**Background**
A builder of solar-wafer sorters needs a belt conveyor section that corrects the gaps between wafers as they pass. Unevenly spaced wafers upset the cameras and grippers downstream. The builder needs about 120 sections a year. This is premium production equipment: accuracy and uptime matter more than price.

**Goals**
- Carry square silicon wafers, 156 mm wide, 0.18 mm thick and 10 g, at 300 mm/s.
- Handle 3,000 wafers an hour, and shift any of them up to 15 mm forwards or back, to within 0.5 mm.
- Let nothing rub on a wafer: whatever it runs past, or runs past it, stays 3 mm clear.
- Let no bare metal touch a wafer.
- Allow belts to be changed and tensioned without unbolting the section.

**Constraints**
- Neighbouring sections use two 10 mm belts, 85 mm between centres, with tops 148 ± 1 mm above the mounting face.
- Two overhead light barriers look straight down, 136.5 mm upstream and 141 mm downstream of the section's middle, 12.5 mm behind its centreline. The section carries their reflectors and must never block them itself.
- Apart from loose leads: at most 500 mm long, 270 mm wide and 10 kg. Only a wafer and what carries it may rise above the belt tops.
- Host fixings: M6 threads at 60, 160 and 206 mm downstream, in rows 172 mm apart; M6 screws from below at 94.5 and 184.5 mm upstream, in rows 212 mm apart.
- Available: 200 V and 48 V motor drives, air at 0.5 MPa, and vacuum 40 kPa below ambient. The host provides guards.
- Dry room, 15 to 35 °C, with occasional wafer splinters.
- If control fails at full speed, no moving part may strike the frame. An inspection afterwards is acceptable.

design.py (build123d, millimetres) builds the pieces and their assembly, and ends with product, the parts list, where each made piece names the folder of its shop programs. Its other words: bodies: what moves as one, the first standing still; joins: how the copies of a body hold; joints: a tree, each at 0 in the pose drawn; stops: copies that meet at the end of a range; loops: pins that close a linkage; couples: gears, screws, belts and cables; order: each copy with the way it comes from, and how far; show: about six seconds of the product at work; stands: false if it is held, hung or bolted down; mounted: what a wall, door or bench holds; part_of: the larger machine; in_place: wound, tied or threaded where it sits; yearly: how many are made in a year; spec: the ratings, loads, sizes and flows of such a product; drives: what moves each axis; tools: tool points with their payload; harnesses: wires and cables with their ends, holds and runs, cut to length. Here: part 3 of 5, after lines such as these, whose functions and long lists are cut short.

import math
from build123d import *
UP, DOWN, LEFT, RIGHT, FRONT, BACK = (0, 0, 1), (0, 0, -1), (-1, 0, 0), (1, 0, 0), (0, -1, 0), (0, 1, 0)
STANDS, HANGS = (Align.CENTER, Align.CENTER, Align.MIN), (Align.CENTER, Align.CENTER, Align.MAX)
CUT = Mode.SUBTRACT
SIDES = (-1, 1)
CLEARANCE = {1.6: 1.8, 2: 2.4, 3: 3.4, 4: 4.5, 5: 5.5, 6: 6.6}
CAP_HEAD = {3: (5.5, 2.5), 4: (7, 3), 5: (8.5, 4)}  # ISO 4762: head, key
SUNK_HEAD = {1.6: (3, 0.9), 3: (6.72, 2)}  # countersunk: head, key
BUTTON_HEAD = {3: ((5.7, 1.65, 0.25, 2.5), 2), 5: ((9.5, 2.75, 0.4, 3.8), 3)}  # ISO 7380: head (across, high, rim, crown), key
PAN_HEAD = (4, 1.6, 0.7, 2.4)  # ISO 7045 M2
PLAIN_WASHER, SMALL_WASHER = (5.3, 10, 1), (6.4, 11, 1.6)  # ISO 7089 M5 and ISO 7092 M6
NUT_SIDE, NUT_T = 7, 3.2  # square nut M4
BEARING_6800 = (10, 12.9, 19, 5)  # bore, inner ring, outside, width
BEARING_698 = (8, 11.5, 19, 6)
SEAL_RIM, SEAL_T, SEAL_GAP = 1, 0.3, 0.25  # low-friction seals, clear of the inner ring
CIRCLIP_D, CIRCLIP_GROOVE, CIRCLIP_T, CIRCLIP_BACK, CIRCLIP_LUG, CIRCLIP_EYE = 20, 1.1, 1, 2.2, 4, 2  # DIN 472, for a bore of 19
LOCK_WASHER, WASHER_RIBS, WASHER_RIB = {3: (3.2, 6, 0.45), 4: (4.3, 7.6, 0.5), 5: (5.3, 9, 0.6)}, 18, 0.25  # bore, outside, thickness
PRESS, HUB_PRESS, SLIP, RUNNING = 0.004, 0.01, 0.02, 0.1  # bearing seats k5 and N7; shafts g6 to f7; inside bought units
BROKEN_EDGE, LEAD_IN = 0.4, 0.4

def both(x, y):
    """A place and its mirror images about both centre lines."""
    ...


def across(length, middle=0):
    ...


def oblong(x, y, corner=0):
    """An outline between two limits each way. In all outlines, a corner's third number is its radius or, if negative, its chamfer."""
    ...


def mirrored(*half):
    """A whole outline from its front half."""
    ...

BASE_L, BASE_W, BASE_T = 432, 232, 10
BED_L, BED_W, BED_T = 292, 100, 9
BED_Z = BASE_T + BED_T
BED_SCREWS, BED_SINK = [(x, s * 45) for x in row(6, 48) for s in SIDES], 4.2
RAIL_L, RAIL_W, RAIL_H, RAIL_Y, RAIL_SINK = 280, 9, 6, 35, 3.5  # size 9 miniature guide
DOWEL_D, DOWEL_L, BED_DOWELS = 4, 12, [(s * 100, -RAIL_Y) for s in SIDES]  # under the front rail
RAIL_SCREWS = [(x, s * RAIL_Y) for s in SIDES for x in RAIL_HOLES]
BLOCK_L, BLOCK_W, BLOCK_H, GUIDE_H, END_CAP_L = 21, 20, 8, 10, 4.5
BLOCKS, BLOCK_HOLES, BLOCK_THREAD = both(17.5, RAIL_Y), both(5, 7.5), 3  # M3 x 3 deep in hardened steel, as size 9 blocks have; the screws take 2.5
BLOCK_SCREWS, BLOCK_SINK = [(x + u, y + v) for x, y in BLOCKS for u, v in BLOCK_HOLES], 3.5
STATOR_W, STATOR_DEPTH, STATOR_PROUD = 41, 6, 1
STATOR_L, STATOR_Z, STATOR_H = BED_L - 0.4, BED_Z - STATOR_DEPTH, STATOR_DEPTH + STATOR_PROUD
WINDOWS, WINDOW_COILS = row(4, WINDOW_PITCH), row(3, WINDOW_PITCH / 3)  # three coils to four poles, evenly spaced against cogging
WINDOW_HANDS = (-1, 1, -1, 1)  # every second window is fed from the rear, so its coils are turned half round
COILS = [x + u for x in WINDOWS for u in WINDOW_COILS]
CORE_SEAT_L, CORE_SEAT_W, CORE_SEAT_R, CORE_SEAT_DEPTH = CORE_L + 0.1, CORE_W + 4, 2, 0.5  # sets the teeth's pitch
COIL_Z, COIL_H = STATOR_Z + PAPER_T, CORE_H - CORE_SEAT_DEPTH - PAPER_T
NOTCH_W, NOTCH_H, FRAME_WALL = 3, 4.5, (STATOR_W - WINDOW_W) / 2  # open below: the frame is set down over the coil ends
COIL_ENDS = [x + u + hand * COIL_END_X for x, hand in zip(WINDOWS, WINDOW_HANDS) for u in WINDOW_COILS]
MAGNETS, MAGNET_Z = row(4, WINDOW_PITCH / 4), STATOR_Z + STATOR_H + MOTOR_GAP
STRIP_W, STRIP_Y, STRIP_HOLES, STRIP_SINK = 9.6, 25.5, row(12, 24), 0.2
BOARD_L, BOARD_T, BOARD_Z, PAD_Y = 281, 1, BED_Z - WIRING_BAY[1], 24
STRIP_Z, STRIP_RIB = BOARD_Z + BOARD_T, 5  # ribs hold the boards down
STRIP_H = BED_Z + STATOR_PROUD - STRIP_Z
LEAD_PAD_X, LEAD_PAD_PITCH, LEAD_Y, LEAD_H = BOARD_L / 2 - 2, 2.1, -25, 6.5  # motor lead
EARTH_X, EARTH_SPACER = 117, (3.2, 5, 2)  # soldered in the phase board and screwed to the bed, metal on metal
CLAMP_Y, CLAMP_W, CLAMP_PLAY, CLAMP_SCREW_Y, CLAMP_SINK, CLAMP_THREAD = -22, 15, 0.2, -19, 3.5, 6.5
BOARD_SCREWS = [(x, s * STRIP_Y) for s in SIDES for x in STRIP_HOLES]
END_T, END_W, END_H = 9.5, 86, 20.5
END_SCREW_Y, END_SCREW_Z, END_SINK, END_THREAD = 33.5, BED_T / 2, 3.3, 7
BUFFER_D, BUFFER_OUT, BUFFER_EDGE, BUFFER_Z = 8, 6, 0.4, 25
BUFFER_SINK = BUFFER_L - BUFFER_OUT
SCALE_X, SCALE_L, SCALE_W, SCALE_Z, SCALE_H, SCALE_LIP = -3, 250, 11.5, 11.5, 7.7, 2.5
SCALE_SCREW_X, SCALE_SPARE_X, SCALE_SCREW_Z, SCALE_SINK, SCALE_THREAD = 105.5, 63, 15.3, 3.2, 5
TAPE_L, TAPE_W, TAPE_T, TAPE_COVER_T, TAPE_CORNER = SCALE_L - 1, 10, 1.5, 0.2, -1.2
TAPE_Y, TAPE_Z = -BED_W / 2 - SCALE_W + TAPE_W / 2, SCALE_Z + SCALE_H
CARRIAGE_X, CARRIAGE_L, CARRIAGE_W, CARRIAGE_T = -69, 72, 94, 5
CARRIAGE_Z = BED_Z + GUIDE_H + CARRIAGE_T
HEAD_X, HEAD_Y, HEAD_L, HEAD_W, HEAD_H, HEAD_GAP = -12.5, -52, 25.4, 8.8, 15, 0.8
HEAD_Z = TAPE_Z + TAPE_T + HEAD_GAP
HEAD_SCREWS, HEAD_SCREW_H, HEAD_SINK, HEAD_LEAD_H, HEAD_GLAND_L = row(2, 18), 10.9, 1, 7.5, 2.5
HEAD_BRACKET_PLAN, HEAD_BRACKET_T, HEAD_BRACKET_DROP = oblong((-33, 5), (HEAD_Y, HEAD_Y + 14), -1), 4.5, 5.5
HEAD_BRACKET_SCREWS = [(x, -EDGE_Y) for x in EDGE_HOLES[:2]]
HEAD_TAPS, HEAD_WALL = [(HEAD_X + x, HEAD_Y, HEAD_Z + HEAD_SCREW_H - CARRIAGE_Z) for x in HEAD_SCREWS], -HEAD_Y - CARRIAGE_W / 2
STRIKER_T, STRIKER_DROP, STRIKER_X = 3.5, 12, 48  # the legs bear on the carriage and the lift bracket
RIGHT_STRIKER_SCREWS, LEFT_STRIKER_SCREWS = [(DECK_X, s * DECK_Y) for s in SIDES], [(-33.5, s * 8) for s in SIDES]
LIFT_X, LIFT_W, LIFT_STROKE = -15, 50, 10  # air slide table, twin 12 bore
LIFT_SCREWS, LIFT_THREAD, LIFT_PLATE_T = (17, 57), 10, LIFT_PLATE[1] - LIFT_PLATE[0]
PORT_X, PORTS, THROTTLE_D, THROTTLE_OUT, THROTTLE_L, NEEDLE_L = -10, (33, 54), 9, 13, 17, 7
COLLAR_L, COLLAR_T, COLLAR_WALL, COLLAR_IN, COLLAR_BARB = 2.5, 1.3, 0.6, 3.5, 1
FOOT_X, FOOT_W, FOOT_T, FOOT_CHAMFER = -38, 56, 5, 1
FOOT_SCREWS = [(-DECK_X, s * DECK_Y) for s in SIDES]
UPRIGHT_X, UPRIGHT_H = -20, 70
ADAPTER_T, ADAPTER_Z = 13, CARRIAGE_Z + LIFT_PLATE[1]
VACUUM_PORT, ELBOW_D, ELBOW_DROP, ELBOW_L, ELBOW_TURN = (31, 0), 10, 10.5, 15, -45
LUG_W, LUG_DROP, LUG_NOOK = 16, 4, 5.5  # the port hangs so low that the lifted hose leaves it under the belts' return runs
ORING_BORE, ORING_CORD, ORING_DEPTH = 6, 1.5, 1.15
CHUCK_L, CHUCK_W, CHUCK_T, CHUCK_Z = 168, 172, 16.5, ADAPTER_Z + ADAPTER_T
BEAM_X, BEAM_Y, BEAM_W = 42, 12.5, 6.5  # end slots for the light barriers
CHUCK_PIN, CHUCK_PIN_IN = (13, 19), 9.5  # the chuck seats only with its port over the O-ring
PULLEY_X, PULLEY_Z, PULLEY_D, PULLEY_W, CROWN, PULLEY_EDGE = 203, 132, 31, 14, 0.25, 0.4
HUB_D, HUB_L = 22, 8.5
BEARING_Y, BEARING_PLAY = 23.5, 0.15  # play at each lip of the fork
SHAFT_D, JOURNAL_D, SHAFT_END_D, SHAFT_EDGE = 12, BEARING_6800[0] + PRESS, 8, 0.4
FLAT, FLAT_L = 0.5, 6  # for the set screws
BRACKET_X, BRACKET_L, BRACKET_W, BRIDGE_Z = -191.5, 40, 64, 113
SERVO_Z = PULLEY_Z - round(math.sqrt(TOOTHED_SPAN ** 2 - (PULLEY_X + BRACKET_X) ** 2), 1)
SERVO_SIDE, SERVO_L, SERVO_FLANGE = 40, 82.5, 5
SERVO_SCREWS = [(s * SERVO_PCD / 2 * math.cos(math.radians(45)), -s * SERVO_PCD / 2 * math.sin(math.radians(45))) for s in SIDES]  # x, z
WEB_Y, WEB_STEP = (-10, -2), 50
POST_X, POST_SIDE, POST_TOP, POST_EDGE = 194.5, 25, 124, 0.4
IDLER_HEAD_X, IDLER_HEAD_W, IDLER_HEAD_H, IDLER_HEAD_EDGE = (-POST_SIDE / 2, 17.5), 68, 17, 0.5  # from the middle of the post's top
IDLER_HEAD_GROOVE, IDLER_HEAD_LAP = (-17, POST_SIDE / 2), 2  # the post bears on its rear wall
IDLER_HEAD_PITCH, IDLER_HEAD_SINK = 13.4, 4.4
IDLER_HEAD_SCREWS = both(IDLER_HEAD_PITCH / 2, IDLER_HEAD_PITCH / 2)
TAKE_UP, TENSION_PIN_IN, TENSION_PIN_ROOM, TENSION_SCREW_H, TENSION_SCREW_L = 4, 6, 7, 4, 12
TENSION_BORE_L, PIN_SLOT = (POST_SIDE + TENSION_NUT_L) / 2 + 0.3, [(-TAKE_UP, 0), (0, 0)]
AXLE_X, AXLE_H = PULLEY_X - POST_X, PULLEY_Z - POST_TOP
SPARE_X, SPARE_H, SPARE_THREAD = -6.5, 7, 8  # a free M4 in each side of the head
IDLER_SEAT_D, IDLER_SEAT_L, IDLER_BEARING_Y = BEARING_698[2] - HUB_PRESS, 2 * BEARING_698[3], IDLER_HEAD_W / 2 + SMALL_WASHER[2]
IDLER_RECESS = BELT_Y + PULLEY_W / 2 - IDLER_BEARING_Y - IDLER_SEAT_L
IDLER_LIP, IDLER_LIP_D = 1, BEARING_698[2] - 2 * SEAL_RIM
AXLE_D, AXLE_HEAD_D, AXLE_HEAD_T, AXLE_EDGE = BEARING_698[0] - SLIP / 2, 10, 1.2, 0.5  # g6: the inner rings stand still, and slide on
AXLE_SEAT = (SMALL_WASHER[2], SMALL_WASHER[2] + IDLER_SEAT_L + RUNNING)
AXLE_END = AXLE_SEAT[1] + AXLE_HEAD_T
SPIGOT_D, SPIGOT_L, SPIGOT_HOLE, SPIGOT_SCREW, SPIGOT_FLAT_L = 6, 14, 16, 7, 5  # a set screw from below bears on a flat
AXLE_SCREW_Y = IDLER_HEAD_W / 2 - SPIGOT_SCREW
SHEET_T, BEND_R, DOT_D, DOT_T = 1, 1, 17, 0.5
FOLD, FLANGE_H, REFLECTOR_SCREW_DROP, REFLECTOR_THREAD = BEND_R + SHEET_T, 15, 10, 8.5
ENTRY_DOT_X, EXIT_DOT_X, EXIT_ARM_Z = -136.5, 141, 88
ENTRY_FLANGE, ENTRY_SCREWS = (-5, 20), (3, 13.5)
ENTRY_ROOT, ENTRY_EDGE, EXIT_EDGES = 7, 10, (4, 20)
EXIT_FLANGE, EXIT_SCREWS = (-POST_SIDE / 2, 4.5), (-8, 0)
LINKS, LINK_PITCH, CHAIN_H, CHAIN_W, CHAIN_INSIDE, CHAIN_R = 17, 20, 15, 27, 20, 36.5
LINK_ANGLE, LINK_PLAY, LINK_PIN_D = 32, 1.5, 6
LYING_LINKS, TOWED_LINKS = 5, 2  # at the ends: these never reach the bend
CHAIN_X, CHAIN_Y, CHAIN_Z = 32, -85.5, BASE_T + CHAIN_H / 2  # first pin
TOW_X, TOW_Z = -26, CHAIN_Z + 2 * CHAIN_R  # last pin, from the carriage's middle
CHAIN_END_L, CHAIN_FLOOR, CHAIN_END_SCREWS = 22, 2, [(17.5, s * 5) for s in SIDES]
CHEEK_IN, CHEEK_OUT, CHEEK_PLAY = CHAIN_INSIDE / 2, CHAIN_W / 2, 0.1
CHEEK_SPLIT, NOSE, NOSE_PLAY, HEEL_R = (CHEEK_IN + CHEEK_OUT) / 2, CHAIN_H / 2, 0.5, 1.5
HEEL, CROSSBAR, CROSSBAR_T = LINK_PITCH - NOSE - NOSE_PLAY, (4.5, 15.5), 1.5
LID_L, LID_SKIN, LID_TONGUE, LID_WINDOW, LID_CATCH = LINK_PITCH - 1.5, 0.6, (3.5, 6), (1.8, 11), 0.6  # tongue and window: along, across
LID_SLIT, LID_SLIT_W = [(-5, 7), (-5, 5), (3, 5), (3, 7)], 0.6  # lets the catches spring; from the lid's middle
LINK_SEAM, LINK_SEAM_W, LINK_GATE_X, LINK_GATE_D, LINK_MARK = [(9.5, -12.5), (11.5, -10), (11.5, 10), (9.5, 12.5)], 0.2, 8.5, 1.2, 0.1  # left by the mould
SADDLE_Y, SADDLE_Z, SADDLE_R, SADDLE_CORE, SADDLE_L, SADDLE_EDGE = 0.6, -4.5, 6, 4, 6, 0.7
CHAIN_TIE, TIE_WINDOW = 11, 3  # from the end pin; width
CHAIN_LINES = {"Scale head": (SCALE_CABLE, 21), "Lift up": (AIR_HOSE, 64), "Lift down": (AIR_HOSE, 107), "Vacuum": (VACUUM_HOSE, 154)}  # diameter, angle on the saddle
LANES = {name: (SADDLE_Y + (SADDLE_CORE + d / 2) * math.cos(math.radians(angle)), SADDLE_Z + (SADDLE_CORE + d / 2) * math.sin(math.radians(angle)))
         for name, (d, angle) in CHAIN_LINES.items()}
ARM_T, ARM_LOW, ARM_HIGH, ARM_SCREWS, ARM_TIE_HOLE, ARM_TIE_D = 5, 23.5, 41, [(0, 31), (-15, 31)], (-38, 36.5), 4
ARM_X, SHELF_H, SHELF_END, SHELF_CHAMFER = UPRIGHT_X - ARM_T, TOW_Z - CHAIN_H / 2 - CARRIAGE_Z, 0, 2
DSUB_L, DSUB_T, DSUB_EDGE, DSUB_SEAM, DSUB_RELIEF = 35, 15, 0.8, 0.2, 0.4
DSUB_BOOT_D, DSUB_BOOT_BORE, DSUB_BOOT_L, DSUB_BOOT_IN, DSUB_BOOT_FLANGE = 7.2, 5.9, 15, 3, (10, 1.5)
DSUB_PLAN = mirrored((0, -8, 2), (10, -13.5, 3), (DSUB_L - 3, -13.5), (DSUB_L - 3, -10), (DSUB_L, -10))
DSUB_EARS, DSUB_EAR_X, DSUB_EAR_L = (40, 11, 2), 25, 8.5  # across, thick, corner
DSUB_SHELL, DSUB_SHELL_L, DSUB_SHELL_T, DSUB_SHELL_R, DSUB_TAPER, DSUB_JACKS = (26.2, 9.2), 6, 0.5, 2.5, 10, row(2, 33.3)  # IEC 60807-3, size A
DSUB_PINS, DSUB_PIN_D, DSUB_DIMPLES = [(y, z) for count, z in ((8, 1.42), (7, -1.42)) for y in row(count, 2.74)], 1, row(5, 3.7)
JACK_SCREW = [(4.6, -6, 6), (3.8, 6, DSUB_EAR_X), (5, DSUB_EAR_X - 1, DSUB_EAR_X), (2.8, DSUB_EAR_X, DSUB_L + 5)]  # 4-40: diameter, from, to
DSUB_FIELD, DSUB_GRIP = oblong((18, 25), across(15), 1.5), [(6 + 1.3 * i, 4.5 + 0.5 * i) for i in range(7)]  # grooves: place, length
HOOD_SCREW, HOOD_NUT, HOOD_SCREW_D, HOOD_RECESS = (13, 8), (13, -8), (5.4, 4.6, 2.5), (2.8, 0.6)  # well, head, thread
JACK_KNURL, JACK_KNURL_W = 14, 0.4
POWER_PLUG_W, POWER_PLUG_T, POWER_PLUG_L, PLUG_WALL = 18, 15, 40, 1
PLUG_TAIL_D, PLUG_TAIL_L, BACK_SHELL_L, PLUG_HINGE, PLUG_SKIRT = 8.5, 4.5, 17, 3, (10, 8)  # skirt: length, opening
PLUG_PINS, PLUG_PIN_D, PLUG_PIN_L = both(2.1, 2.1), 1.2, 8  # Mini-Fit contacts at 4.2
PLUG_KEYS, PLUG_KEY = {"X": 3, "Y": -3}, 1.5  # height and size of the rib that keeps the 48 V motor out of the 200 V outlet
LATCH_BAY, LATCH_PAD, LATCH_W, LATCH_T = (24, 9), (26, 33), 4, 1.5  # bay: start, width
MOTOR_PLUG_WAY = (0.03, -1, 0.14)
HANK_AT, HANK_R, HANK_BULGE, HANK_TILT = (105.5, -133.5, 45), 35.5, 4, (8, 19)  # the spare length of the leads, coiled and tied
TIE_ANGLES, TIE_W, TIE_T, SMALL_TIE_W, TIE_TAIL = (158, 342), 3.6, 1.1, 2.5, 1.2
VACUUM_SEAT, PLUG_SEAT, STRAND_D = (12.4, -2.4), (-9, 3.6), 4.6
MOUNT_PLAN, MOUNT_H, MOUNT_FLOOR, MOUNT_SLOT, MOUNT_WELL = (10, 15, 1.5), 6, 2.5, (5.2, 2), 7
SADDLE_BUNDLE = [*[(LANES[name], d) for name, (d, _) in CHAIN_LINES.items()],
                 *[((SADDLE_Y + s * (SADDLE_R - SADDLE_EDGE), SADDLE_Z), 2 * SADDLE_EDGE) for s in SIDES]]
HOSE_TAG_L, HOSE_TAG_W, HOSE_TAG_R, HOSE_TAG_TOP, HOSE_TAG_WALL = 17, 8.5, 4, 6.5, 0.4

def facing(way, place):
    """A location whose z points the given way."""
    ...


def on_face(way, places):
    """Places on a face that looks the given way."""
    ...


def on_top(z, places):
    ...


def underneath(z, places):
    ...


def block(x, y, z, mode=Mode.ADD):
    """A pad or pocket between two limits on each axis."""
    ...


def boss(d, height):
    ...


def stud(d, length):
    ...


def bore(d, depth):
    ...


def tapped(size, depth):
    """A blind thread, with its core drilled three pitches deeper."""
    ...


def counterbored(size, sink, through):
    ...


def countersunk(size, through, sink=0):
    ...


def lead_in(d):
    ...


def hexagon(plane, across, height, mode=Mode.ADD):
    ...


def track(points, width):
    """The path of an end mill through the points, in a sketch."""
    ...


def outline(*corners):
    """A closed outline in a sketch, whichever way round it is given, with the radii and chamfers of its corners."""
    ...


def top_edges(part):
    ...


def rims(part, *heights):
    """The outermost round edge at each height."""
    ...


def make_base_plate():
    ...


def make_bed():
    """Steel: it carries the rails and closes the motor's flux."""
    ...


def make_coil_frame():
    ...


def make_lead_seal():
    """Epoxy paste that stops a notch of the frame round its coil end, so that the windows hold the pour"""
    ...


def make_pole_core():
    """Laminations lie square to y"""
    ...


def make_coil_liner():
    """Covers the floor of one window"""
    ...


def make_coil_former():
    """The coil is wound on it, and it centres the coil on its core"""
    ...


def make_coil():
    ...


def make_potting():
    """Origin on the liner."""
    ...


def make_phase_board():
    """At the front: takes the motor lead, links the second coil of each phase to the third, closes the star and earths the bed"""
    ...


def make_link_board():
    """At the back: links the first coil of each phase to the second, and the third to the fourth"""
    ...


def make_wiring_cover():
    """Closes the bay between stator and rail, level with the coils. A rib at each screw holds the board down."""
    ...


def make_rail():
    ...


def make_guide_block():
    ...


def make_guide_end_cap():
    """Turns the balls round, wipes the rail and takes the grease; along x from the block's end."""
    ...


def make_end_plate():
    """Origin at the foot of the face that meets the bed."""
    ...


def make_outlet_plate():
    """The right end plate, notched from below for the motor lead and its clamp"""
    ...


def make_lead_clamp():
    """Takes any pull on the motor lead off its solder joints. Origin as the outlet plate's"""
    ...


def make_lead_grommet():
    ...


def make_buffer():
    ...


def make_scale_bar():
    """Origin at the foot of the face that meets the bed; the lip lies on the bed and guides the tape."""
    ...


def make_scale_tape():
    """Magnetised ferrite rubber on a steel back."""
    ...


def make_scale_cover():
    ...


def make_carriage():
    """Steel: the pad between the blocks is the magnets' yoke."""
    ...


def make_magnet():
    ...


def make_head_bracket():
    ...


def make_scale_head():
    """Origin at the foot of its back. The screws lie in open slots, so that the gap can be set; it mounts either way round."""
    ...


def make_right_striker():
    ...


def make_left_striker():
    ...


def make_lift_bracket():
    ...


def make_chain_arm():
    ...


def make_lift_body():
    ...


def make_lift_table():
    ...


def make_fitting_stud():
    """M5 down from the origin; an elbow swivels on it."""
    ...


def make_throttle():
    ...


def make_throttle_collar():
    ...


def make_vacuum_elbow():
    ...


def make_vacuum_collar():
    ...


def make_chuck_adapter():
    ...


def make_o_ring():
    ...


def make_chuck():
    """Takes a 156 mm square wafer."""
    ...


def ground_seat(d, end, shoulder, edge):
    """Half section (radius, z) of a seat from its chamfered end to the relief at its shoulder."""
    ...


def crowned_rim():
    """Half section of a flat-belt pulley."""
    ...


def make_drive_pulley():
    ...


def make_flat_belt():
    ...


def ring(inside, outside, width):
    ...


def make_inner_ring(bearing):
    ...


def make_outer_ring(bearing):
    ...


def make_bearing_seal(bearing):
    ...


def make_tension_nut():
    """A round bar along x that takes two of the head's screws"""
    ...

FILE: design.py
def make_idler_head():
    """Origin on the middle of the post's top."""
    with BuildPart() as part:
        block(IDLER_HEAD_X, across(IDLER_HEAD_W), (-IDLER_HEAD_LAP, IDLER_HEAD_H))
        chamfer(top_edges(part), IDLER_HEAD_EDGE)
        block(IDLER_HEAD_X, IDLER_HEAD_GROOVE, (-IDLER_HEAD_LAP, 0), CUT)
        with on_top(IDLER_HEAD_H, IDLER_HEAD_SCREWS):
            counterbored(4, IDLER_HEAD_SINK, IDLER_HEAD_H)
        with BuildSketch():
            track(PIN_SLOT, CLEARANCE[DOWEL_D])
        extrude(amount=TENSION_PIN_ROOM, mode=CUT)
        with on_face(RIGHT, [(IDLER_HEAD_X[1], 0, TENSION_SCREW_H)]):
            bore(4, IDLER_HEAD_X[1])  # tapped through
        for s in SIDES:
            with on_face((0, s, 0), [(AXLE_X, s * IDLER_HEAD_W / 2, AXLE_H)]):
                bore(SPIGOT_D, SPIGOT_HOLE)
                lead_in(SPIGOT_D)
            with on_face((0, s, 0), [(SPARE_X, s * IDLER_HEAD_W / 2, SPARE_H)]):
                tapped(4, SPARE_THREAD)
        with underneath(-IDLER_HEAD_LAP, [(AXLE_X, s * AXLE_SCREW_Y) for s in SIDES]):
            bore(4, IDLER_HEAD_LAP + AXLE_H)  # set screws
    return part.part


def make_idler_axle():
    """Along z from the side of the idler head: spigot with a flat, seat for two 698 bearings, and a head that keeps them on."""
    spigot, seat = ground_seat(SPIGOT_D - SLIP, -SPIGOT_L, AXLE_SEAT[0], AXLE_EDGE), ground_seat(AXLE_D, *AXLE_SEAT, SHAFT_EDGE)
    with BuildPart() as part:
        with BuildSketch(Plane.XZ):
            outline((0, -SPIGOT_L), *spigot, *seat, (AXLE_HEAD_D / 2, AXLE_SEAT[1]), (AXLE_HEAD_D / 2, AXLE_END, -AXLE_EDGE), (0, AXLE_END))
        revolve(axis=Axis.Z)
        block(across(SPIGOT_D), (-SPIGOT_D, FLAT - SPIGOT_D / 2), across(SPIGOT_FLAT_L, -SPIGOT_SCREW), CUT)
    return part.part


def make_idler_pulley():
    """Two 698 bearings are pressed in from outside, between a lip and a circlip."""
    rim = crowned_rim()
    with BuildPart() as part:
        revolve(rim, Axis.Z)
        stud(HUB_D, PULLEY_W / 2 + IDLER_LIP)
        Hole(IDLER_LIP_D / 2)
        with Locations((0, 0, PULLEY_W / 2)):
            CounterSinkHole(IDLER_SEAT_D / 2, IDLER_SEAT_D / 2 + LEAD_IN, IDLER_RECESS + IDLER_SEAT_L, 90)
        with underneath(PULLEY_W / 2 - IDLER_RECESS, [(0, 0)]):
            bore(CIRCLIP_D, CIRCLIP_GROOVE)
    return part.part


def make_circlip():
    """As fitted, with the gap toward x."""
    taper, gap, lugs = CIRCLIP_BACK / 5, CIRCLIP_LUG, dict(radius=(BEARING_698[2] - CIRCLIP_LUG) / 2 + 0.4, count=2, start_angle=-22, angular_range=88)
    with BuildPart() as part:
        with BuildSketch():
            Circle(CIRCLIP_D / 2)
            with Locations((taper, 0)):
                Circle(CIRCLIP_D / 2 - CIRCLIP_BACK + taper, mode=CUT)
            Rectangle(CIRCLIP_D, gap + CIRCLIP_EYE, align=(Align.MIN, Align.CENTER), mode=CUT)
            with PolarLocations(**lugs):
                Circle(CIRCLIP_LUG / 2)
                Circle(CIRCLIP_EYE / 2, mode=CUT)
        extrude(amount=CIRCLIP_T)
    return part.part


def bent_flange(plane, width, screws):
    """The fold and upright leg of a reflector arm. On the plane, x runs away from the wall and y up to the arm's top at zero."""
    with BuildPart() as part:
        with BuildSketch(plane):
            with Locations((FOLD, -FOLD)):
                Circle(FOLD)
                Circle(BEND_R, mode=CUT)
            Rectangle(FOLD, FOLD, align=(Align.MIN, Align.MAX), mode=Mode.INTERSECT)
            with Locations((0, -FLANGE_H)):
                Rectangle(SHEET_T, FLANGE_H - FOLD, align=Align.MIN)
        extrude(amount=width)
        with on_face(-plane.x_dir, screws):
            bore(CLEARANCE[4], SHEET_T)
    return part.part


def make_entry_reflector_arm():
    """Origin on the drive bracket's upper right edge."""
    dot, (front, back) = ENTRY_DOT_X - BRACKET_X - BRACKET_L / 2, ENTRY_FLANGE
    tip = dot + DOT_D / 2 + 0.5
    flange = bent_flange(Plane.XZ.offset(-back), back - front, [(0, y, -REFLECTOR_SCREW_DROP) for y in ENTRY_SCREWS])
    with BuildPart() as part:
        with BuildSketch():
            outline((FOLD, front), (tip, front, 2), (tip, ENTRY_EDGE), (ENTRY_ROOT, ENTRY_EDGE, 2), (ENTRY_ROOT, back, 1), (FOLD, back))
            with Locations((dot, BEAM_Y)):
                Circle(DOT_D / 2)
        extrude(amount=-SHEET_T)
        add(flange)
    return part.part


def make_exit_reflector_arm():
    """Origin in the middle of the post's back, level with the arm's top."""
    dot, (left, right) = EXIT_DOT_X - POST_X, EXIT_FLANGE
    tip, front, back = dot - DOT_D / 2, *EXIT_EDGES
    flange = bent_flange(Plane.YZ.offset(left), right - left, [(x, 0, -REFLECTOR_SCREW_DROP) for x in EXIT_SCREWS])
    with BuildPart() as part:
        with BuildSketch():
            outline((left, FOLD), (right, FOLD), (right, back, 1.5), (tip, back, 1.5), (tip, front), (left, front, 1.5))
            with Locations((dot, BEAM_Y - POST_SIDE / 2)):
                Circle(DOT_D / 2)
        extrude(amount=-SHEET_T)
        add(flange)
    return part.part


def make_reflector():
    with BuildPart() as part:
        boss(DOT_D, DOT_T)
    return part.part


# ================================================================ energy chain; origins on a pin, +z toward the inside of the bend
def outer_cheeks(square=False):
    """The pair of cheeks with the eyes, about the origin."""
    with BuildPart() as part:
        with BuildSketch(Plane.XZ.offset(CHEEK_SPLIT + CHEEK_PLAY)):
            Circle(NOSE)
            outline(*mirrored((-NOSE, -NOSE, HEEL_R) if square else (0, -NOSE), (NOSE + NOSE_PLAY, -NOSE)))
            Circle(LINK_PIN_D / 2 + CHEEK_PLAY, mode=CUT)
        extrude(amount=CHEEK_OUT - CHEEK_SPLIT - CHEEK_PLAY)
        mirror(about=Plane.XZ)
    return part.part


def inner_cheeks():
    """The pair of cheeks with the pins, about the origin."""
    half = NOSE - CHAIN_FLOOR - 2 * CHEEK_PLAY
    with BuildPart() as part:
        with BuildSketch(Plane.XZ.offset(CHEEK_IN)):
            Circle(half)
            outline((-LINK_PITCH / 2, -half), (0, -half), (half, 0), (half, CHAIN_FLOOR), (0, NOSE, HEEL_R), (-LINK_PITCH / 2, NOSE))
        extrude(amount=CHEEK_SPLIT - CHEEK_IN - CHEEK_PLAY)
        with on_face(FRONT, [(0, -CHEEK_IN, 0)]):
            boss(LINK_PIN_D, CHEEK_OUT - CHEEK_IN - 2 * CHEEK_PLAY)
        mirror(about=Plane.XZ)
    return part.part

def lid_catches(mode):
    block((NOSE + LID_CATCH, HEEL - LID_CATCH), across(CHAIN_INSIDE + 2 * LID_CATCH), (CHAIN_FLOOR / 2 - NOSE, CHAIN_FLOOR - NOSE), mode)


def make_chain_link():
    eyes, pins, bar = outer_cheeks(), inner_cheeks(), (NOSE - CROSSBAR_T, NOSE)
    with BuildPart() as part:
        with BuildSketch(Plane.XZ.offset(CHEEK_IN)):
            outline((NOSE, -NOSE), (HEEL, -NOSE, HEEL_R), (HEEL, NOSE), (NOSE, NOSE))
        extrude(amount=CHEEK_OUT - CHEEK_IN)
        mirror(about=Plane.XZ)
        block((CROSSBAR[0], HEEL), across(CHAIN_W), bar)
        block(CROSSBAR, across(2 * (CHEEK_SPLIT - CHEEK_PLAY)), bar)
        lid_catches(CUT)
        add(eyes)
        fillet([edge for i in (0, -1) for edge in part.faces().sort_by(Axis.Y)[i].outer_wire().edges()], BROKEN_EDGE)
        with Locations((LINK_PITCH, 0, 0)):
            add(pins)
        with BuildSketch(Plane.XY.offset(NOSE)):
            track(LINK_SEAM, LINK_SEAM_W)
            with Locations((LINK_GATE_X, 0)):
                Circle(LINK_GATE_D / 2)
        extrude(amount=LINK_MARK, dir=DOWN, mode=CUT)
    return part.part


def make_chain_lid():
    """Snaps into its link on the outside of the bend. Its tongue lies under the lid before, so that the lids open like a zip."""
    (start, end), (tongue_l, tongue_w), inside = across(LID_L, LINK_PITCH / 2), LID_TONGUE, CHAIN_FLOOR - NOSE
    with BuildPart() as part:
        block((start, end), across(2 * (CHEEK_SPLIT - CHEEK_PLAY)), (-NOSE, inside))
        for s in SIDES:
            block((NOSE - NOSE_PLAY, HEEL + NOSE_PLAY), (s * CHEEK_IN, s * CHEEK_OUT), (-NOSE, inside), CUT)
        lid_catches(Mode.ADD)
        block((start - tongue_l, start), across(tongue_w), (inside - LID_SKIN, inside))
        block((end - tongue_l, end), across(tongue_w + NOSE_PLAY), (LID_SKIN - NOSE, inside), CUT)
        with BuildSketch(Plane((LINK_PITCH / 2, 0, -NOSE))):
            track(LID_SLIT, LID_SLIT_W)
            mirror(about=Plane.XZ)
            with Locations((LID_L / 2 - tongue_l, 0)):
                Rectangle(*LID_WINDOW)
        extrude(amount=CHAIN_FLOOR, dir=UP, mode=CUT)
    return part.part


def chain_end(cheeks, start):
    """An end bracket toward +x of its pin, standing on its floor."""
    with BuildPart() as part:
        with BuildSketch(Plane.XZ):
            outline((start, -NOSE), (CHAIN_END_L, -NOSE), (CHAIN_END_L, 0), (CHAIN_END_L / 2, NOSE), (start, NOSE))
        extrude(amount=CHEEK_OUT, both=True)
        block((0, CHAIN_END_L), (-CHEEK_IN, CHEEK_IN), (CHAIN_FLOOR - NOSE, NOSE), CUT)
        block(across(SADDLE_L, CHAIN_TIE), across(2 * SADDLE_CORE, SADDLE_Y), (-NOSE, SADDLE_Z))
        block(across(TIE_WINDOW, CHAIN_TIE), across(CHAIN_INSIDE), (-NOSE, SADDLE_Z), CUT)
        with BuildSketch(Plane.YZ.offset(CHAIN_TIE)):  # the saddle bridges the window
            with Locations((SADDLE_Y, SADDLE_Z)):
                Circle(SADDLE_R)
                Rectangle(2 * SADDLE_R, SADDLE_R, align=(Align.CENTER, Align.MAX), mode=CUT)
                SlotOverall(2 * SADDLE_R, 2 * SADDLE_EDGE)
            for name, (d, _) in CHAIN_LINES.items():
                with Locations(LANES[name]):
                    Circle(d / 2, mode=CUT)
        extrude(amount=SADDLE_L / 2, both=True)
        with on_top(CHAIN_FLOOR - NOSE, CHAIN_END_SCREWS):
            countersunk(3, CHAIN_FLOOR)
        add(cheeks)
    return part.part


def make_chain_anchor():
    return chain_end(mirror(inner_cheeks(), Plane.YZ), NOSE + NOSE_PLAY)


def make_chain_tow_end():
    return chain_end(outer_cheeks(square=True), NOSE)


def chain_pins(carriage_x):
    """x and z of every pin: along the base, round the bend, and back to the tow end."""
    def path(s, bend_x):
        run = CHAIN_X - bend_x
        turn = min(max(s - run, 0) / CHAIN_R, math.pi)
        return bend_x + abs(s - run - turn * CHAIN_R) - CHAIN_R * math.sin(turn), CHAIN_Z + CHAIN_R * (1 - math.cos(turn))

    bend_x = (CHAIN_X + carriage_x + TOW_X + math.pi * CHAIN_R - LINKS * LINK_PITCH) / 2
    for _ in range(6):
        s, pins = 0, [(CHAIN_X, CHAIN_Z)]
        for _ in range(LINKS):
            for _ in range(6):
                s += LINK_PITCH - math.dist(path(s, bend_x), pins[-1])
            pins.append(path(s, bend_x))
        bend_x += (carriage_x + TOW_X - pins[-1][0]) / 2
    return pins


def link_slopes(carriage_x):
    pins = chain_pins(carriage_x)
    return [math.degrees(math.atan2(abs(b[1] - a[1]), a[0] - b[0])) for a, b in zip(pins, pins[1:])]


def link_bends(carriage_x):
    slopes = [0] * (LYING_LINKS + 1) + link_slopes(carriage_x)[LYING_LINKS:]
    return [b - a for a, b in zip(slopes, slopes[1:])]


# ================================================================ plugs, ties and screws
def make_encoder_boot():
    """Relieves the cable; the halves of the hood close on its flange. Origin as the plug's."""
    with BuildPart() as part:
        with on_face(LEFT, [(DSUB_BOOT_IN, 0, 0)]):
            boss(*DSUB_BOOT_FLANGE)
            boss(DSUB_BOOT_D, DSUB_BOOT_IN + DSUB_BOOT_L)
            Hole(DSUB_BOOT_BORE / 2)
    return part.part


def make_dsub_plug():
    """15-pin D-sub in a metal hood of two halves. Along x from where the cable enters."""
    half, mouth = DSUB_T / 2, DSUB_L + DSUB_SHELL_L
    with BuildPart() as part:
        with BuildSketch() as plan:
            outline(*DSUB_PLAN)
        extrude(amount=half, both=True)
        chamfer(part.edges().group_by(Axis.Z)[0] + top_edges(part), DSUB_EDGE)
        with BuildSketch():
            add(plan.sketch)
            offset(amount=-DSUB_SEAM, kind=Kind.INTERSECTION, mode=CUT)
        extrude(amount=DSUB_SEAM / 2, both=True, mode=CUT)
        with on_face(RIGHT, [(DSUB_BOOT_IN, 0, 0)]):
            bore(*DSUB_BOOT_FLANGE)
            bore(DSUB_BOOT_D, DSUB_BOOT_IN)
        with BuildSketch(Plane.YZ.offset(DSUB_EAR_X)):
            RectangleRounded(*DSUB_EARS)
        extrude(amount=DSUB_EAR_L)
        with BuildSketch(Plane.YZ.offset(mouth)) as shell:
            Trapezoid(*DSUB_SHELL, 90 - DSUB_TAPER, rotation=180)
            fillet(shell.vertices(), DSUB_SHELL_R)
            offset(amount=-DSUB_SHELL_T, mode=CUT)
        extrude(amount=mouth - DSUB_EAR_X - DSUB_EAR_L, dir=LEFT)
        for s in SIDES:
            with on_face((0, 0, s), [(mouth - DSUB_SHELL_L / 2, y, s * DSUB_SHELL[1] / 2) for y in DSUB_DIMPLES]):
                bore(2 * DSUB_EDGE, DSUB_SEAM)
        with on_face(RIGHT, [(DSUB_L, y, z) for y, z in DSUB_PINS]):
            boss(DSUB_PIN_D, DSUB_SHELL_L - DSUB_SHELL_T)
        for d, start, end in JACK_SCREW:
            with on_face(RIGHT, [(start, y, 0) for y in DSUB_JACKS]):
                boss(d, end - start)
        knob_d, knob_start, knob_end = JACK_SCREW[0]
        with BuildSketch(Plane.YZ.offset(knob_start)):
            with Locations(*[(y, 0) for y in DSUB_JACKS]), PolarLocations(knob_d / 2, JACK_KNURL):
                Rectangle(JACK_KNURL_W, JACK_KNURL_W, rotation=45)
        extrude(amount=knob_end - knob_start, dir=RIGHT, mode=CUT)
        block((knob_start, knob_start + DSUB_EDGE), across(DSUB_EARS[0]), across(HOOD_RECESS[1]), CUT)
        with BuildSketch(Plane.XY.offset(half), Plane((0, 0, -half), x_dir=RIGHT, z_dir=DOWN)):  # label field, grip, screw and nut
            outline(*DSUB_FIELD)
            for x, length in DSUB_GRIP:
                track([(x, -length / 2), (x, length / 2)], DSUB_EDGE)
            with Locations(HOOD_SCREW):
                Circle(HOOD_SCREW_D[0] / 2)
                Circle(HOOD_SCREW_D[1] / 2, mode=CUT)
                for angle in (0, 90):
                    Rectangle(*HOOD_RECESS, rotation=angle)
            with Locations(HOOD_NUT):
                RegularPolygon(HOOD_SCREW_D[0] / 2, 6)
                Circle(HOOD_SCREW_D[2] / 2, mode=CUT)
        extrude(amount=-DSUB_RELIEF, mode=CUT)
    return part.part


def keyed_plug(key):
    """Four pins between two skirts, a key rib in one of them, a latch on each face, and a hinged back shell. Along x from where the cable enters."""
    half, (skirt_l, opening), (bay_x, bay_w) = POWER_PLUG_T / 2, PLUG_SKIRT, LATCH_BAY
    inset, tip, latch = (POWER_PLUG_W - PLUG_WALL, POWER_PLUG_T - PLUG_WALL), POWER_PLUG_L + skirt_l, (half - LATCH_T, half)
    with BuildPart() as part:
        with on_face(RIGHT, [(0, 0, 0)]):
            boss(PLUG_TAIL_D, PLUG_TAIL_L)
        for x, sides in ((PLUG_TAIL_L, [PLUG_TAIL_D + PLUG_WALL / 2] * 2), (BACK_SHELL_L, inset)):
            with BuildSketch(Plane.YZ.offset(x)):
                Rectangle(*sides)
        loft()
        with on_face(LEFT, [(0, 0, 0)]):
            bore(PLUG_TAIL_D - 2 * PLUG_WALL, BACK_SHELL_L)
        with BuildSketch():
            outline(*oblong((BACK_SHELL_L, POWER_PLUG_L), across(POWER_PLUG_W)))
            with Locations(*[(BACK_SHELL_L, y) for y in across(POWER_PLUG_W)]):
                Rectangle(2 * PLUG_HINGE, 2 * PLUG_HINGE, mode=CUT)
        extrude(amount=half, both=True)
        with BuildSketch(Plane.YZ.offset(POWER_PLUG_L)):
            Rectangle(*inset)
            offset(amount=-PLUG_WALL, mode=CUT)
            Rectangle(opening, POWER_PLUG_T, mode=CUT)
        extrude(amount=skirt_l, dir=RIGHT)
        block((POWER_PLUG_L, tip), (inset[0] / 2 - PLUG_WALL - PLUG_KEY, inset[0] / 2), across(PLUG_KEY, PLUG_KEYS[key]))
        with on_face(RIGHT, [(POWER_PLUG_L, y, z) for y, z in PLUG_PINS]):
            boss(PLUG_PIN_D, PLUG_PIN_L)
        with Locations(Rot(0, 0, 0), Rot(180, 0, 0)):
            block((bay_x, POWER_PLUG_L), across(bay_w), latch, CUT)
            block((LATCH_PAD[1], tip), across(LATCH_W), latch)
            block(LATCH_PAD, across(bay_w - 2 * PLUG_WALL), latch)
            block((tip - LATCH_T, tip), across(LATCH_W), (latch[0] - PLUG_WALL, half))
    return part.part


def make_power_plug():
    return keyed_plug("X")


def make_motor_plug():
    return keyed_plug("Y")


def make_tie_mount():
    slot_w, slot_h = MOUNT_SLOT
    with BuildPart() as part:
        with BuildSketch():
            RectangleRounded(*MOUNT_PLAN)
        extrude(amount=MOUNT_H)
        block(across(slot_w), across(MOUNT_PLAN[1]), (MOUNT_FLOOR, MOUNT_FLOOR + slot_h), CUT)
        with Locations((0, 0, MOUNT_H)):
            bore(MOUNT_WELL, MOUNT_H - MOUNT_FLOOR)
        with Locations((0, 0, MOUNT_FLOOR)):
            countersunk(3, MOUNT_FLOOR)
    return part.part


def make_cable_tie(bundle, band=TIE_W):
    """Drawn tight round the outer strands of a bundle, given anticlockwise with their diameters. Its head lies on the first."""
    spans, head = [], across(1.55 * band)
    for (a, a_d), (b, b_d) in zip(bundle, bundle[1:] + bundle[:1]):
        out = (Vector(b) - a).normalized().rotate(Axis.Z, -math.degrees(math.acos((a_d - b_d) / 2 / math.dist(a, b))))
        spans.append((out * a_d / 2 + a, out * b_d / 2 + b))
    with BuildPart() as part:
        with BuildSketch():
            with BuildLine():
                for (start, end), (after, _) in zip(spans, spans[1:] + spans[:1]):
                    Line(start, end)
                    TangentArc(end, after, tangent=end - start)
            inside = make_face()
            offset(amount=TIE_T)
            add(inside, mode=CUT)
        extrude(amount=band / 2, both=True)
        with Locations(Plane(spans[0][0], x_dir=spans[0][0] - spans[0][1]).location):  # head, and the cut tail
            block(head, (TIE_T / 2, band + 1), head)
            block(across(TIE_T), (band + 1, band + 1 + TIE_TAIL), across(band))
    return part.part


def make_chain_tie():
    """Round the four lines and the saddle of an end bracket, its head on top"""
    return make_cable_tie(SADDLE_BUNDLE[1:] + SADDLE_BUNDLE[:1], SMALL_TIE_W)


def make_hose_tag():
    """A loose sleeve along x, flat on top for its label. It holds nothing: the hose spans freely from the elbow to its tie."""
    with BuildPart() as part:
        with BuildSketch(Plane.YZ):
            outline(*[(y, -HOSE_TAG_R, HOSE_TAG_R) for y in across(HOSE_TAG_W)], *[(-y, HOSE_TAG_TOP, 1) for y in across(HOSE_TAG_W)])
            offset(amount=-HOSE_TAG_WALL, mode=CUT)
        extrude(amount=HOSE_TAG_L / 2, both=True)
    return part.part


def make_dowel():
    with BuildPart() as part:
        boss(DOWEL_D, DOWEL_L)
        chamfer(rims(part, 0, DOWEL_L), BROKEN_EDGE)
    return part.part


def make_lock_washer(size):
    """Ribbed and dished; drawn as its screw flattens it."""
    inside, outside, thickness = LOCK_WASHER[size]
    with BuildPart() as part:
        with BuildSketch():
            Circle(outside / 2)
            Circle(inside / 2, mode=CUT)
            with PolarLocations(outside / 2, WASHER_RIBS):
                Rectangle(WASHER_RIB, WASHER_RIB, rotation=45, mode=CUT)
        extrude(amount=thickness)
    return part.part


def make_plain_washer():
    return ring(*PLAIN_WASHER)


def make_idler_washer():
    return ring(*SMALL_WASHER)


def make_earth_spacer():
    return ring(*EARTH_SPACER)


def make_servo_nut():
    with BuildPart() as part:
        Box(NUT_SIDE, NUT_SIDE, NUT_T, align=STANDS)
        chamfer(top_edges(part), BROKEN_EDGE)
        with on_top(NUT_T, [(0, 0)]):
            bore(4, NUT_T)
    return part.part


def shank(size, length):
    with BuildPart() as part:
        stud(size, length)
        chamfer(rims(part, -length), 0.12 * size)
    return part.part


def make_cap_screw(size, length):
    head, key = CAP_HEAD[size]
    thread = shank(size, length)
    with BuildPart() as part:
        boss(head, size)
        chamfer(rims(part, size), 0.09 * size)
        hexagon(Plane.XY.offset(size), key, -0.55 * size, CUT)
        add(thread)
    return part.part


def make_sunk_screw(size, length):
    head, key = SUNK_HEAD[size]
    thread = shank(size, length)
    with BuildPart() as part:
        add(thread)
        Cone(size / 2, head / 2, (head - size) / 2, align=HANGS)
        hexagon(Plane.XY, key, -0.44 * size, CUT)
    return part.part


def domed_screw(size, length, head):
    d, height, rim, crown = head
    thread = shank(size, length)
    with BuildPart() as part:
        with BuildSketch(Plane.XZ):
            with BuildLine():
                Polyline((crown / 2, height), (0, height), (0, 0), (d / 2, 0), (d / 2, rim))
                RadiusArc((d / 2, rim), (crown / 2, height), -size)
            make_face()
        revolve(axis=Axis.Z)
        add(thread)
    return part.part


def make_button_screw(size, length):
    head, key = BUTTON_HEAD[size]
    blank = domed_screw(size, length, head)
    with BuildPart() as part:
        add(blank)
        hexagon(Plane.XY.offset(head[1]), key, -key / 2, CUT)
    return part.part


def make_pan_screw(length):
    blank = domed_screw(2, length, PAN_HEAD)
    with BuildPart() as part:
        add(blank)
        with BuildSketch(Plane.XY.offset(PAN_HEAD[1])):  # cross recess
            for angle in (0, 90):
                Rectangle(2, 0.5, rotation=angle)
        extrude(amount=-1, mode=CUT)
    return part.part


def make_set_screw(size, length):
    thread = shank(size, length)
    with BuildPart() as part:
        add(thread)
        hexagon(Plane.XY, size / 2, -0.39 * length, CUT)
    return part.part


# ================================================================ assembly
def carried(x, y, z):
    """A place given from the middle of the carriage's top."""
    return [CARRIAGE_X + x, y, CARRIAGE_Z + z]


def on_servo(x, y, z):
    """A place given from the top of the servo's case, over its flange."""
    return [BRACKET_X + x, WEB_Y[1] + y, SERVO_Z + SERVO_SIDE / 2 + z]


def axial(x, y, z, side=-1):
    """For round pieces on a y axis: their z points to the front (-1) or the back (1), their y up."""
    return Plane((x, y, z), x_dir=(-side, 0, 0), z_dir=(0, side, 0)).location


def over_washers(seats, size):
    return [seat * Pos(0, 0, LOCK_WASHER[size][2]) for seat in seats]


def sealed(places, bearing):
    """Both seals of each bearing."""
    return [place * facing(way, (0, 0, z)) for place in places for way, z in ((DOWN, SEAL_T), (UP, bearing[3] - SEAL_T))]


def pointing(place, way):
    """For plugs: their x points the given way, their z as nearly up as it can."""
    return Plane(place, x_dir=way, z_dir=Vector(way).cross(Vector(UP)).cross(Vector(way))).location


def hank(angle, out=0, up=0):
    """A place on the coiled leads: x outward, y up, z back along them."""
    return Pos(HANK_AT) * Rot(*HANK_TILT, angle) * Pos(HANK_R + out, 0, up) * Rot(90, 0, 0)


ELBOW_PLACE = Pos(CARRIAGE_X, 0, ADAPTER_Z - LUG_DROP) * Pos(VACUUM_PORT) * Rot(0, 0, ELBOW_TURN) * Rot(180, 0, 0)
ELBOW_MOUTH = ELBOW_PLACE * facing(RIGHT, (ELBOW_L, 0, ELBOW_DROP))
MOTOR_PLUG = (hank(TIE_ANGLES[0], *PLUG_SEAT).position - Vector(MOTOR_PLUG_WAY), MOTOR_PLUG_WAY)

if __name__ == "__main__":
    cap = {size: make_cap_screw(*size) for size in ((3, 4), (3, 8), (3, 12), (4, 8), (4, 10), (4, 12), (4, 16), (4, 25), (5, 12), (5, 16), (5, 30))}
    sunk = {size: make_sunk_screw(*size) for size in ((1.6, 8), (3, 6), (3, 8))}
    grub = {size: make_set_screw(*size) for size in ((3, 3), (4, 5), (4, 6), (4, TENSION_SCREW_L))}
    core, coil, potting, rail, guide_block, magnet = make_pole_core(), make_coil(), make_potting(), make_rail(), make_guide_block(), make_magnet()
    buffer, link, reflector, button = make_buffer(), make_chain_link(), make_reflector(), make_button_screw(3, 12)
    drive_pulley, idler_pulley, idler_axle, flat_belt = make_drive_pulley(), make_idler_pulley(), make_idler_axle(), make_flat_belt()
    throttle, throttle_collar, dowel, end_cap = make_throttle(), make_throttle_collar(), make_dowel(), make_guide_end_cap()
    shaft_inner, shaft_outer, shaft_seal = make_inner_ring(BEARING_6800), make_outer_ring(BEARING_6800), make_bearing_seal(BEARING_6800)
    idler_inner, idler_outer, idler_seal = make_inner_ring(BEARING_698), make_outer_ring(BEARING_698), make_bearing_seal(BEARING_698)
    wiring_cover, circlip, lid, fitting_stud = make_wiring_cover(), make_circlip(), make_chain_lid(), make_fitting_stud()
    washer, pan = {size: make_lock_washer(size) for size in LOCK_WASHER}, make_pan_screw(12)
    bracket_washer, bracket_screw, servo_nut = make_plain_washer(), make_button_screw(5, 12), make_servo_nut()
    liner, former, tension_nut, idler_washer = make_coil_liner(), make_coil_former(), make_tension_nut(), make_idler_washer()
    lead_seal, chain_tie = make_lead_seal(), make_chain_tie()
    deck, outlet, earth_seat = Pos(carried(0, 0, 0)), Pos(BED_L / 2, 0, BASE_T), Pos(EARTH_X, -STRIP_Y, BOARD_Z + EARTH_SPACER[2])
    window_turns = [(x, Rot(0, 0, 0 if hand > 0 else 180)) for x, hand in zip(WINDOWS, WINDOW_HANDS)]
    shaft_bearings = [axial(-PULLEY_X, s * BEARING_Y, PULLEY_Z, s) for s in SIDES]
    idler_bearings = [axial(PULLEY_X, s * (IDLER_BEARING_Y + out), PULLEY_Z, s) for s in SIDES for out in (0, BEARING_698[3])]
    head_bracket_seats = [deck * Pos(x, y, HEAD_BRACKET_T) for x, y in HEAD_BRACKET_SCREWS]
    right_striker_seats = [deck * Pos(x, y, STRIKER_T) for x, y in RIGHT_STRIKER_SCREWS]
    left_striker_seats = [deck * Pos(x, y, FOOT_T + STRIKER_T) for x, y in LEFT_STRIKER_SCREWS]
    foot_seats = [deck * Pos(x, y, FOOT_T) for x, y in FOOT_SCREWS]
    arm_seats = [deck * facing(LEFT, (ARM_X, y, z)) for y, z in ARM_SCREWS]
    lift_seats = [deck * facing(LEFT, (UPRIGHT_X, 0, z)) for z in LIFT_SCREWS]
    servo_seats = [facing(BACK, (BRACKET_X + x, WEB_Y[1] + SERVO_FLANGE, SERVO_Z + z)) for x, z in SERVO_SCREWS]
    reflector_seats = [*[facing(RIGHT, (BRACKET_X + BRACKET_L / 2 + SHEET_T, y, BRIDGE_Z - REFLECTOR_SCREW_DROP)) for y in ENTRY_SCREWS],
                       *[facing(BACK, (POST_X + x, POST_SIDE / 2 + SHEET_T, EXIT_ARM_Z - REFLECTOR_SCREW_DROP)) for x in EXIT_SCREWS]]
    air_ports = [deck * axial(PORT_X, LIFT_W / 2, z, 1) for z in PORTS]
    links = [Pos(x, CHAIN_Y, z) * Rot(0, slope, 180) for (x, z), slope in zip(chain_pins(CARRIAGE_X), link_slopes(CARRIAGE_X))]
    belt_lean = math.degrees(math.atan2(PULLEY_Z - SERVO_Z, -PULLEY_X - BRACKET_X))
    assembly = Compound(children=[
        make_base_plate(),  # Base plate-1
        *[Pos(x, y, BASE_T - DOWEL_L / 2 - 1) * dowel for x, y in BED_DOWELS],  # Bed dowel
        Pos(0, 0, BASE_T) * make_bed(),  # Bed-1
        *[Pos(x, y, BED_Z - BED_SINK) * cap[4, 12] for x, y in BED_SCREWS],  # Bed screw
        Pos(0, 0, STATOR_Z) * make_coil_frame(),  # Coil frame-1
        *[Pos(x, 0, STATOR_Z - CORE_SEAT_DEPTH) * core for x in COILS],  # Pole core
        *[Pos(x, 0, STATOR_Z) * liner for x in WINDOWS],  # Coil liner
        *[Pos(x, 0, COIL_Z) * former for x in COILS],  # Coil former
        *[Pos(x + u, 0, COIL_Z) * turn * coil for x, turn in window_turns for u in WINDOW_COILS],  # Coil
        *[Pos(x, s * (STATOR_W - FRAME_WALL) / 2, STATOR_Z) * lead_seal for x in COIL_ENDS for s in SIDES],  # Lead seal
        *[Pos(x, 0, COIL_Z) * turn * potting for x, turn in window_turns],  # Potting
        Pos(0, -STRIP_Y, BOARD_Z) * make_phase_board(),  # Phase board-1
        Pos(0, STRIP_Y, BOARD_Z) * make_link_board(),  # Link board-1
        Pos(EARTH_X, -STRIP_Y, BOARD_Z) * make_earth_spacer(),  # Earth spacer-1
        earth_seat * washer[3],  # Earth washer-1
        earth_seat * Pos(0, 0, LOCK_WASHER[3][2]) * make_button_screw(3, 6),  # Earth screw-1
        *[Pos(0, s * STRIP_Y, STRIP_Z) * wiring_cover for s in SIDES],  # Wiring cover
        *[Pos(x, y, STRIP_Z + STRIP_H - STRIP_SINK) * sunk[1.6, 8] for x, y in BOARD_SCREWS],  # Board screw
        *[Pos(0, s * RAIL_Y, BED_Z) * rail for s in SIDES],  # Rail
        *[Pos(x, y, BED_Z + RAIL_H - RAIL_SINK) * cap[3, 8] for x, y in RAIL_SCREWS],  # Rail screw
        Rot(0, 0, 180) * outlet * make_end_plate(),  # End plate-1
        outlet * make_outlet_plate(),  # Outlet plate-1
        *[facing((s, 0, 0), (s * (BED_L / 2 + END_T - END_SINK), t * END_SCREW_Y, BASE_T + END_SCREW_Z)) * cap[3, 12] for s, t in both(1, 1)],  # End plate screw
        outlet * facing(RIGHT, (0, LEAD_Y, LEAD_H)) * make_lead_grommet(),  # Lead grommet-1
        outlet * make_lead_clamp(),  # Lead clamp-1
        outlet * facing(DOWN, (END_T / 2, CLAMP_SCREW_Y, CLAMP_SINK)) * cap[3, 8],  # Lead clamp screw-1
        *[facing((-s, 0, 0), (s * (BED_L / 2 + BUFFER_SINK), 0, BUFFER_Z)) * buffer for s in SIDES],  # Buffer
        Pos(SCALE_X, -BED_W / 2, SCALE_Z) * make_scale_bar(),  # Scale bar-1

        *[facing(FRONT, (SCALE_X + s * SCALE_SCREW_X, -BED_W / 2 - SCALE_W + SCALE_SINK, SCALE_SCREW_Z)) * cap[3, 12] for s in SIDES],  # Scale bar screw
        Pos(SCALE_X, TAPE_Y, TAPE_Z) * make_scale_tape(),  # Scale tape-1
        Pos(SCALE_X, TAPE_Y, TAPE_Z + TAPE_T - TAPE_COVER_T) * make_scale_cover(),  # Scale cover-1

        *[Pos(CARRIAGE_X + x, y, BED_Z) * guide_block for x, y in BLOCKS],  # Guide block
        *[Pos(CARRIAGE_X + x, y, BED_Z) * Rot(0, 0, a) * Pos(BLOCK_L / 2, 0) * end_cap for x, y in BLOCKS for a in (180, 0)],  # Guide end cap
        deck * make_carriage(),  # Carriage-1
        *[Pos(CARRIAGE_X + x, 0, MAGNET_Z) * magnet for x in MAGNETS],  # Magnet
        *[deck * Pos(x, y, -BLOCK_SINK) * cap[3, 4] for x, y in BLOCK_SCREWS],  # Block screw
        *[deck * Pos(x, y, 0) * grub[4, 5] for x, y in BLOCKS],  # Jack screw
        deck * make_head_bracket(),  # Head bracket-1
        *[seat * washer[3] for seat in head_bracket_seats],  # Head bracket washer
        *[place * cap[3, 8] for place in over_washers(head_bracket_seats, 3)],  # Head bracket screw
        Pos(CARRIAGE_X + HEAD_X, HEAD_Y, HEAD_Z) * make_scale_head(),  # Scale head-1
        *[deck * facing(FRONT, (x, y - HEAD_W + HEAD_SINK, z)) * button for x, y, z in HEAD_TAPS],  # Scale head screw
        deck * make_right_striker(),  # Right striker-1
        *[seat * washer[4] for seat in right_striker_seats],  # Right striker washer
        *[place * cap[4, 10] for place in over_washers(right_striker_seats, 4)],  # Right striker screw
        deck * make_lift_bracket(),  # Lift bracket-1
        *[seat * washer[4] for seat in foot_seats],  # Lift bracket washer
        *[place * cap[4, 12] for place in over_washers(foot_seats, 4)],  # Lift bracket screw
        deck * make_left_striker(),  # Left striker-1
        *[seat * washer[3] for seat in left_striker_seats],  # Left striker washer
        *[place * cap[3, 8] for place in over_washers(left_striker_seats, 3)],  # Left striker screw
        deck * make_chain_arm(),  # Chain arm-1
        *[seat * washer[4] for seat in arm_seats],  # Chain arm washer
        *[place * cap[4, 10] for place in over_washers(arm_seats, 4)],  # Chain arm screw
        deck * make_lift_body(),  # Lift body-1
        deck * make_lift_table(),  # Lift table-1
        *[seat * washer[5] for seat in lift_seats],  # Lift washer
        *[place * cap[5, 12] for place in over_washers(lift_seats, 5)],  # Lift screw
        *[place * fitting_stud for place in air_ports],  # Throttle stud
        *[place * throttle for place in air_ports],  # Throttle
        *[deck * facing(LEFT, (PORT_X - THROTTLE_L + COLLAR_L, LIFT_W / 2 + THROTTLE_OUT, z)) * throttle_collar for z in PORTS],  # Throttle collar

        Pos(CARRIAGE_X, 0, ADAPTER_Z) * make_chuck_adapter(),  # Chuck adapter-1
        Pos(CARRIAGE_X, 0, CHUCK_Z) * Pos(*CHUCK_PIN, -CHUCK_PIN_IN) * dowel,  # Chuck pin-1
        ELBOW_PLACE * fitting_stud,  # Vacuum stud-1
        ELBOW_PLACE * make_vacuum_elbow(),  # Vacuum elbow-1
        ELBOW_MOUTH * Pos(0, 0, -COLLAR_L) * make_vacuum_collar(),  # Vacuum collar-1
        Pos(CARRIAGE_X, 0, CHUCK_Z) * Pos(*VACUUM_PORT, -ORING_DEPTH / 2) * make_o_ring(),  # O-ring-1
        Pos(CARRIAGE_X, 0, CHUCK_Z) * make_chuck(),  # Chuck-1
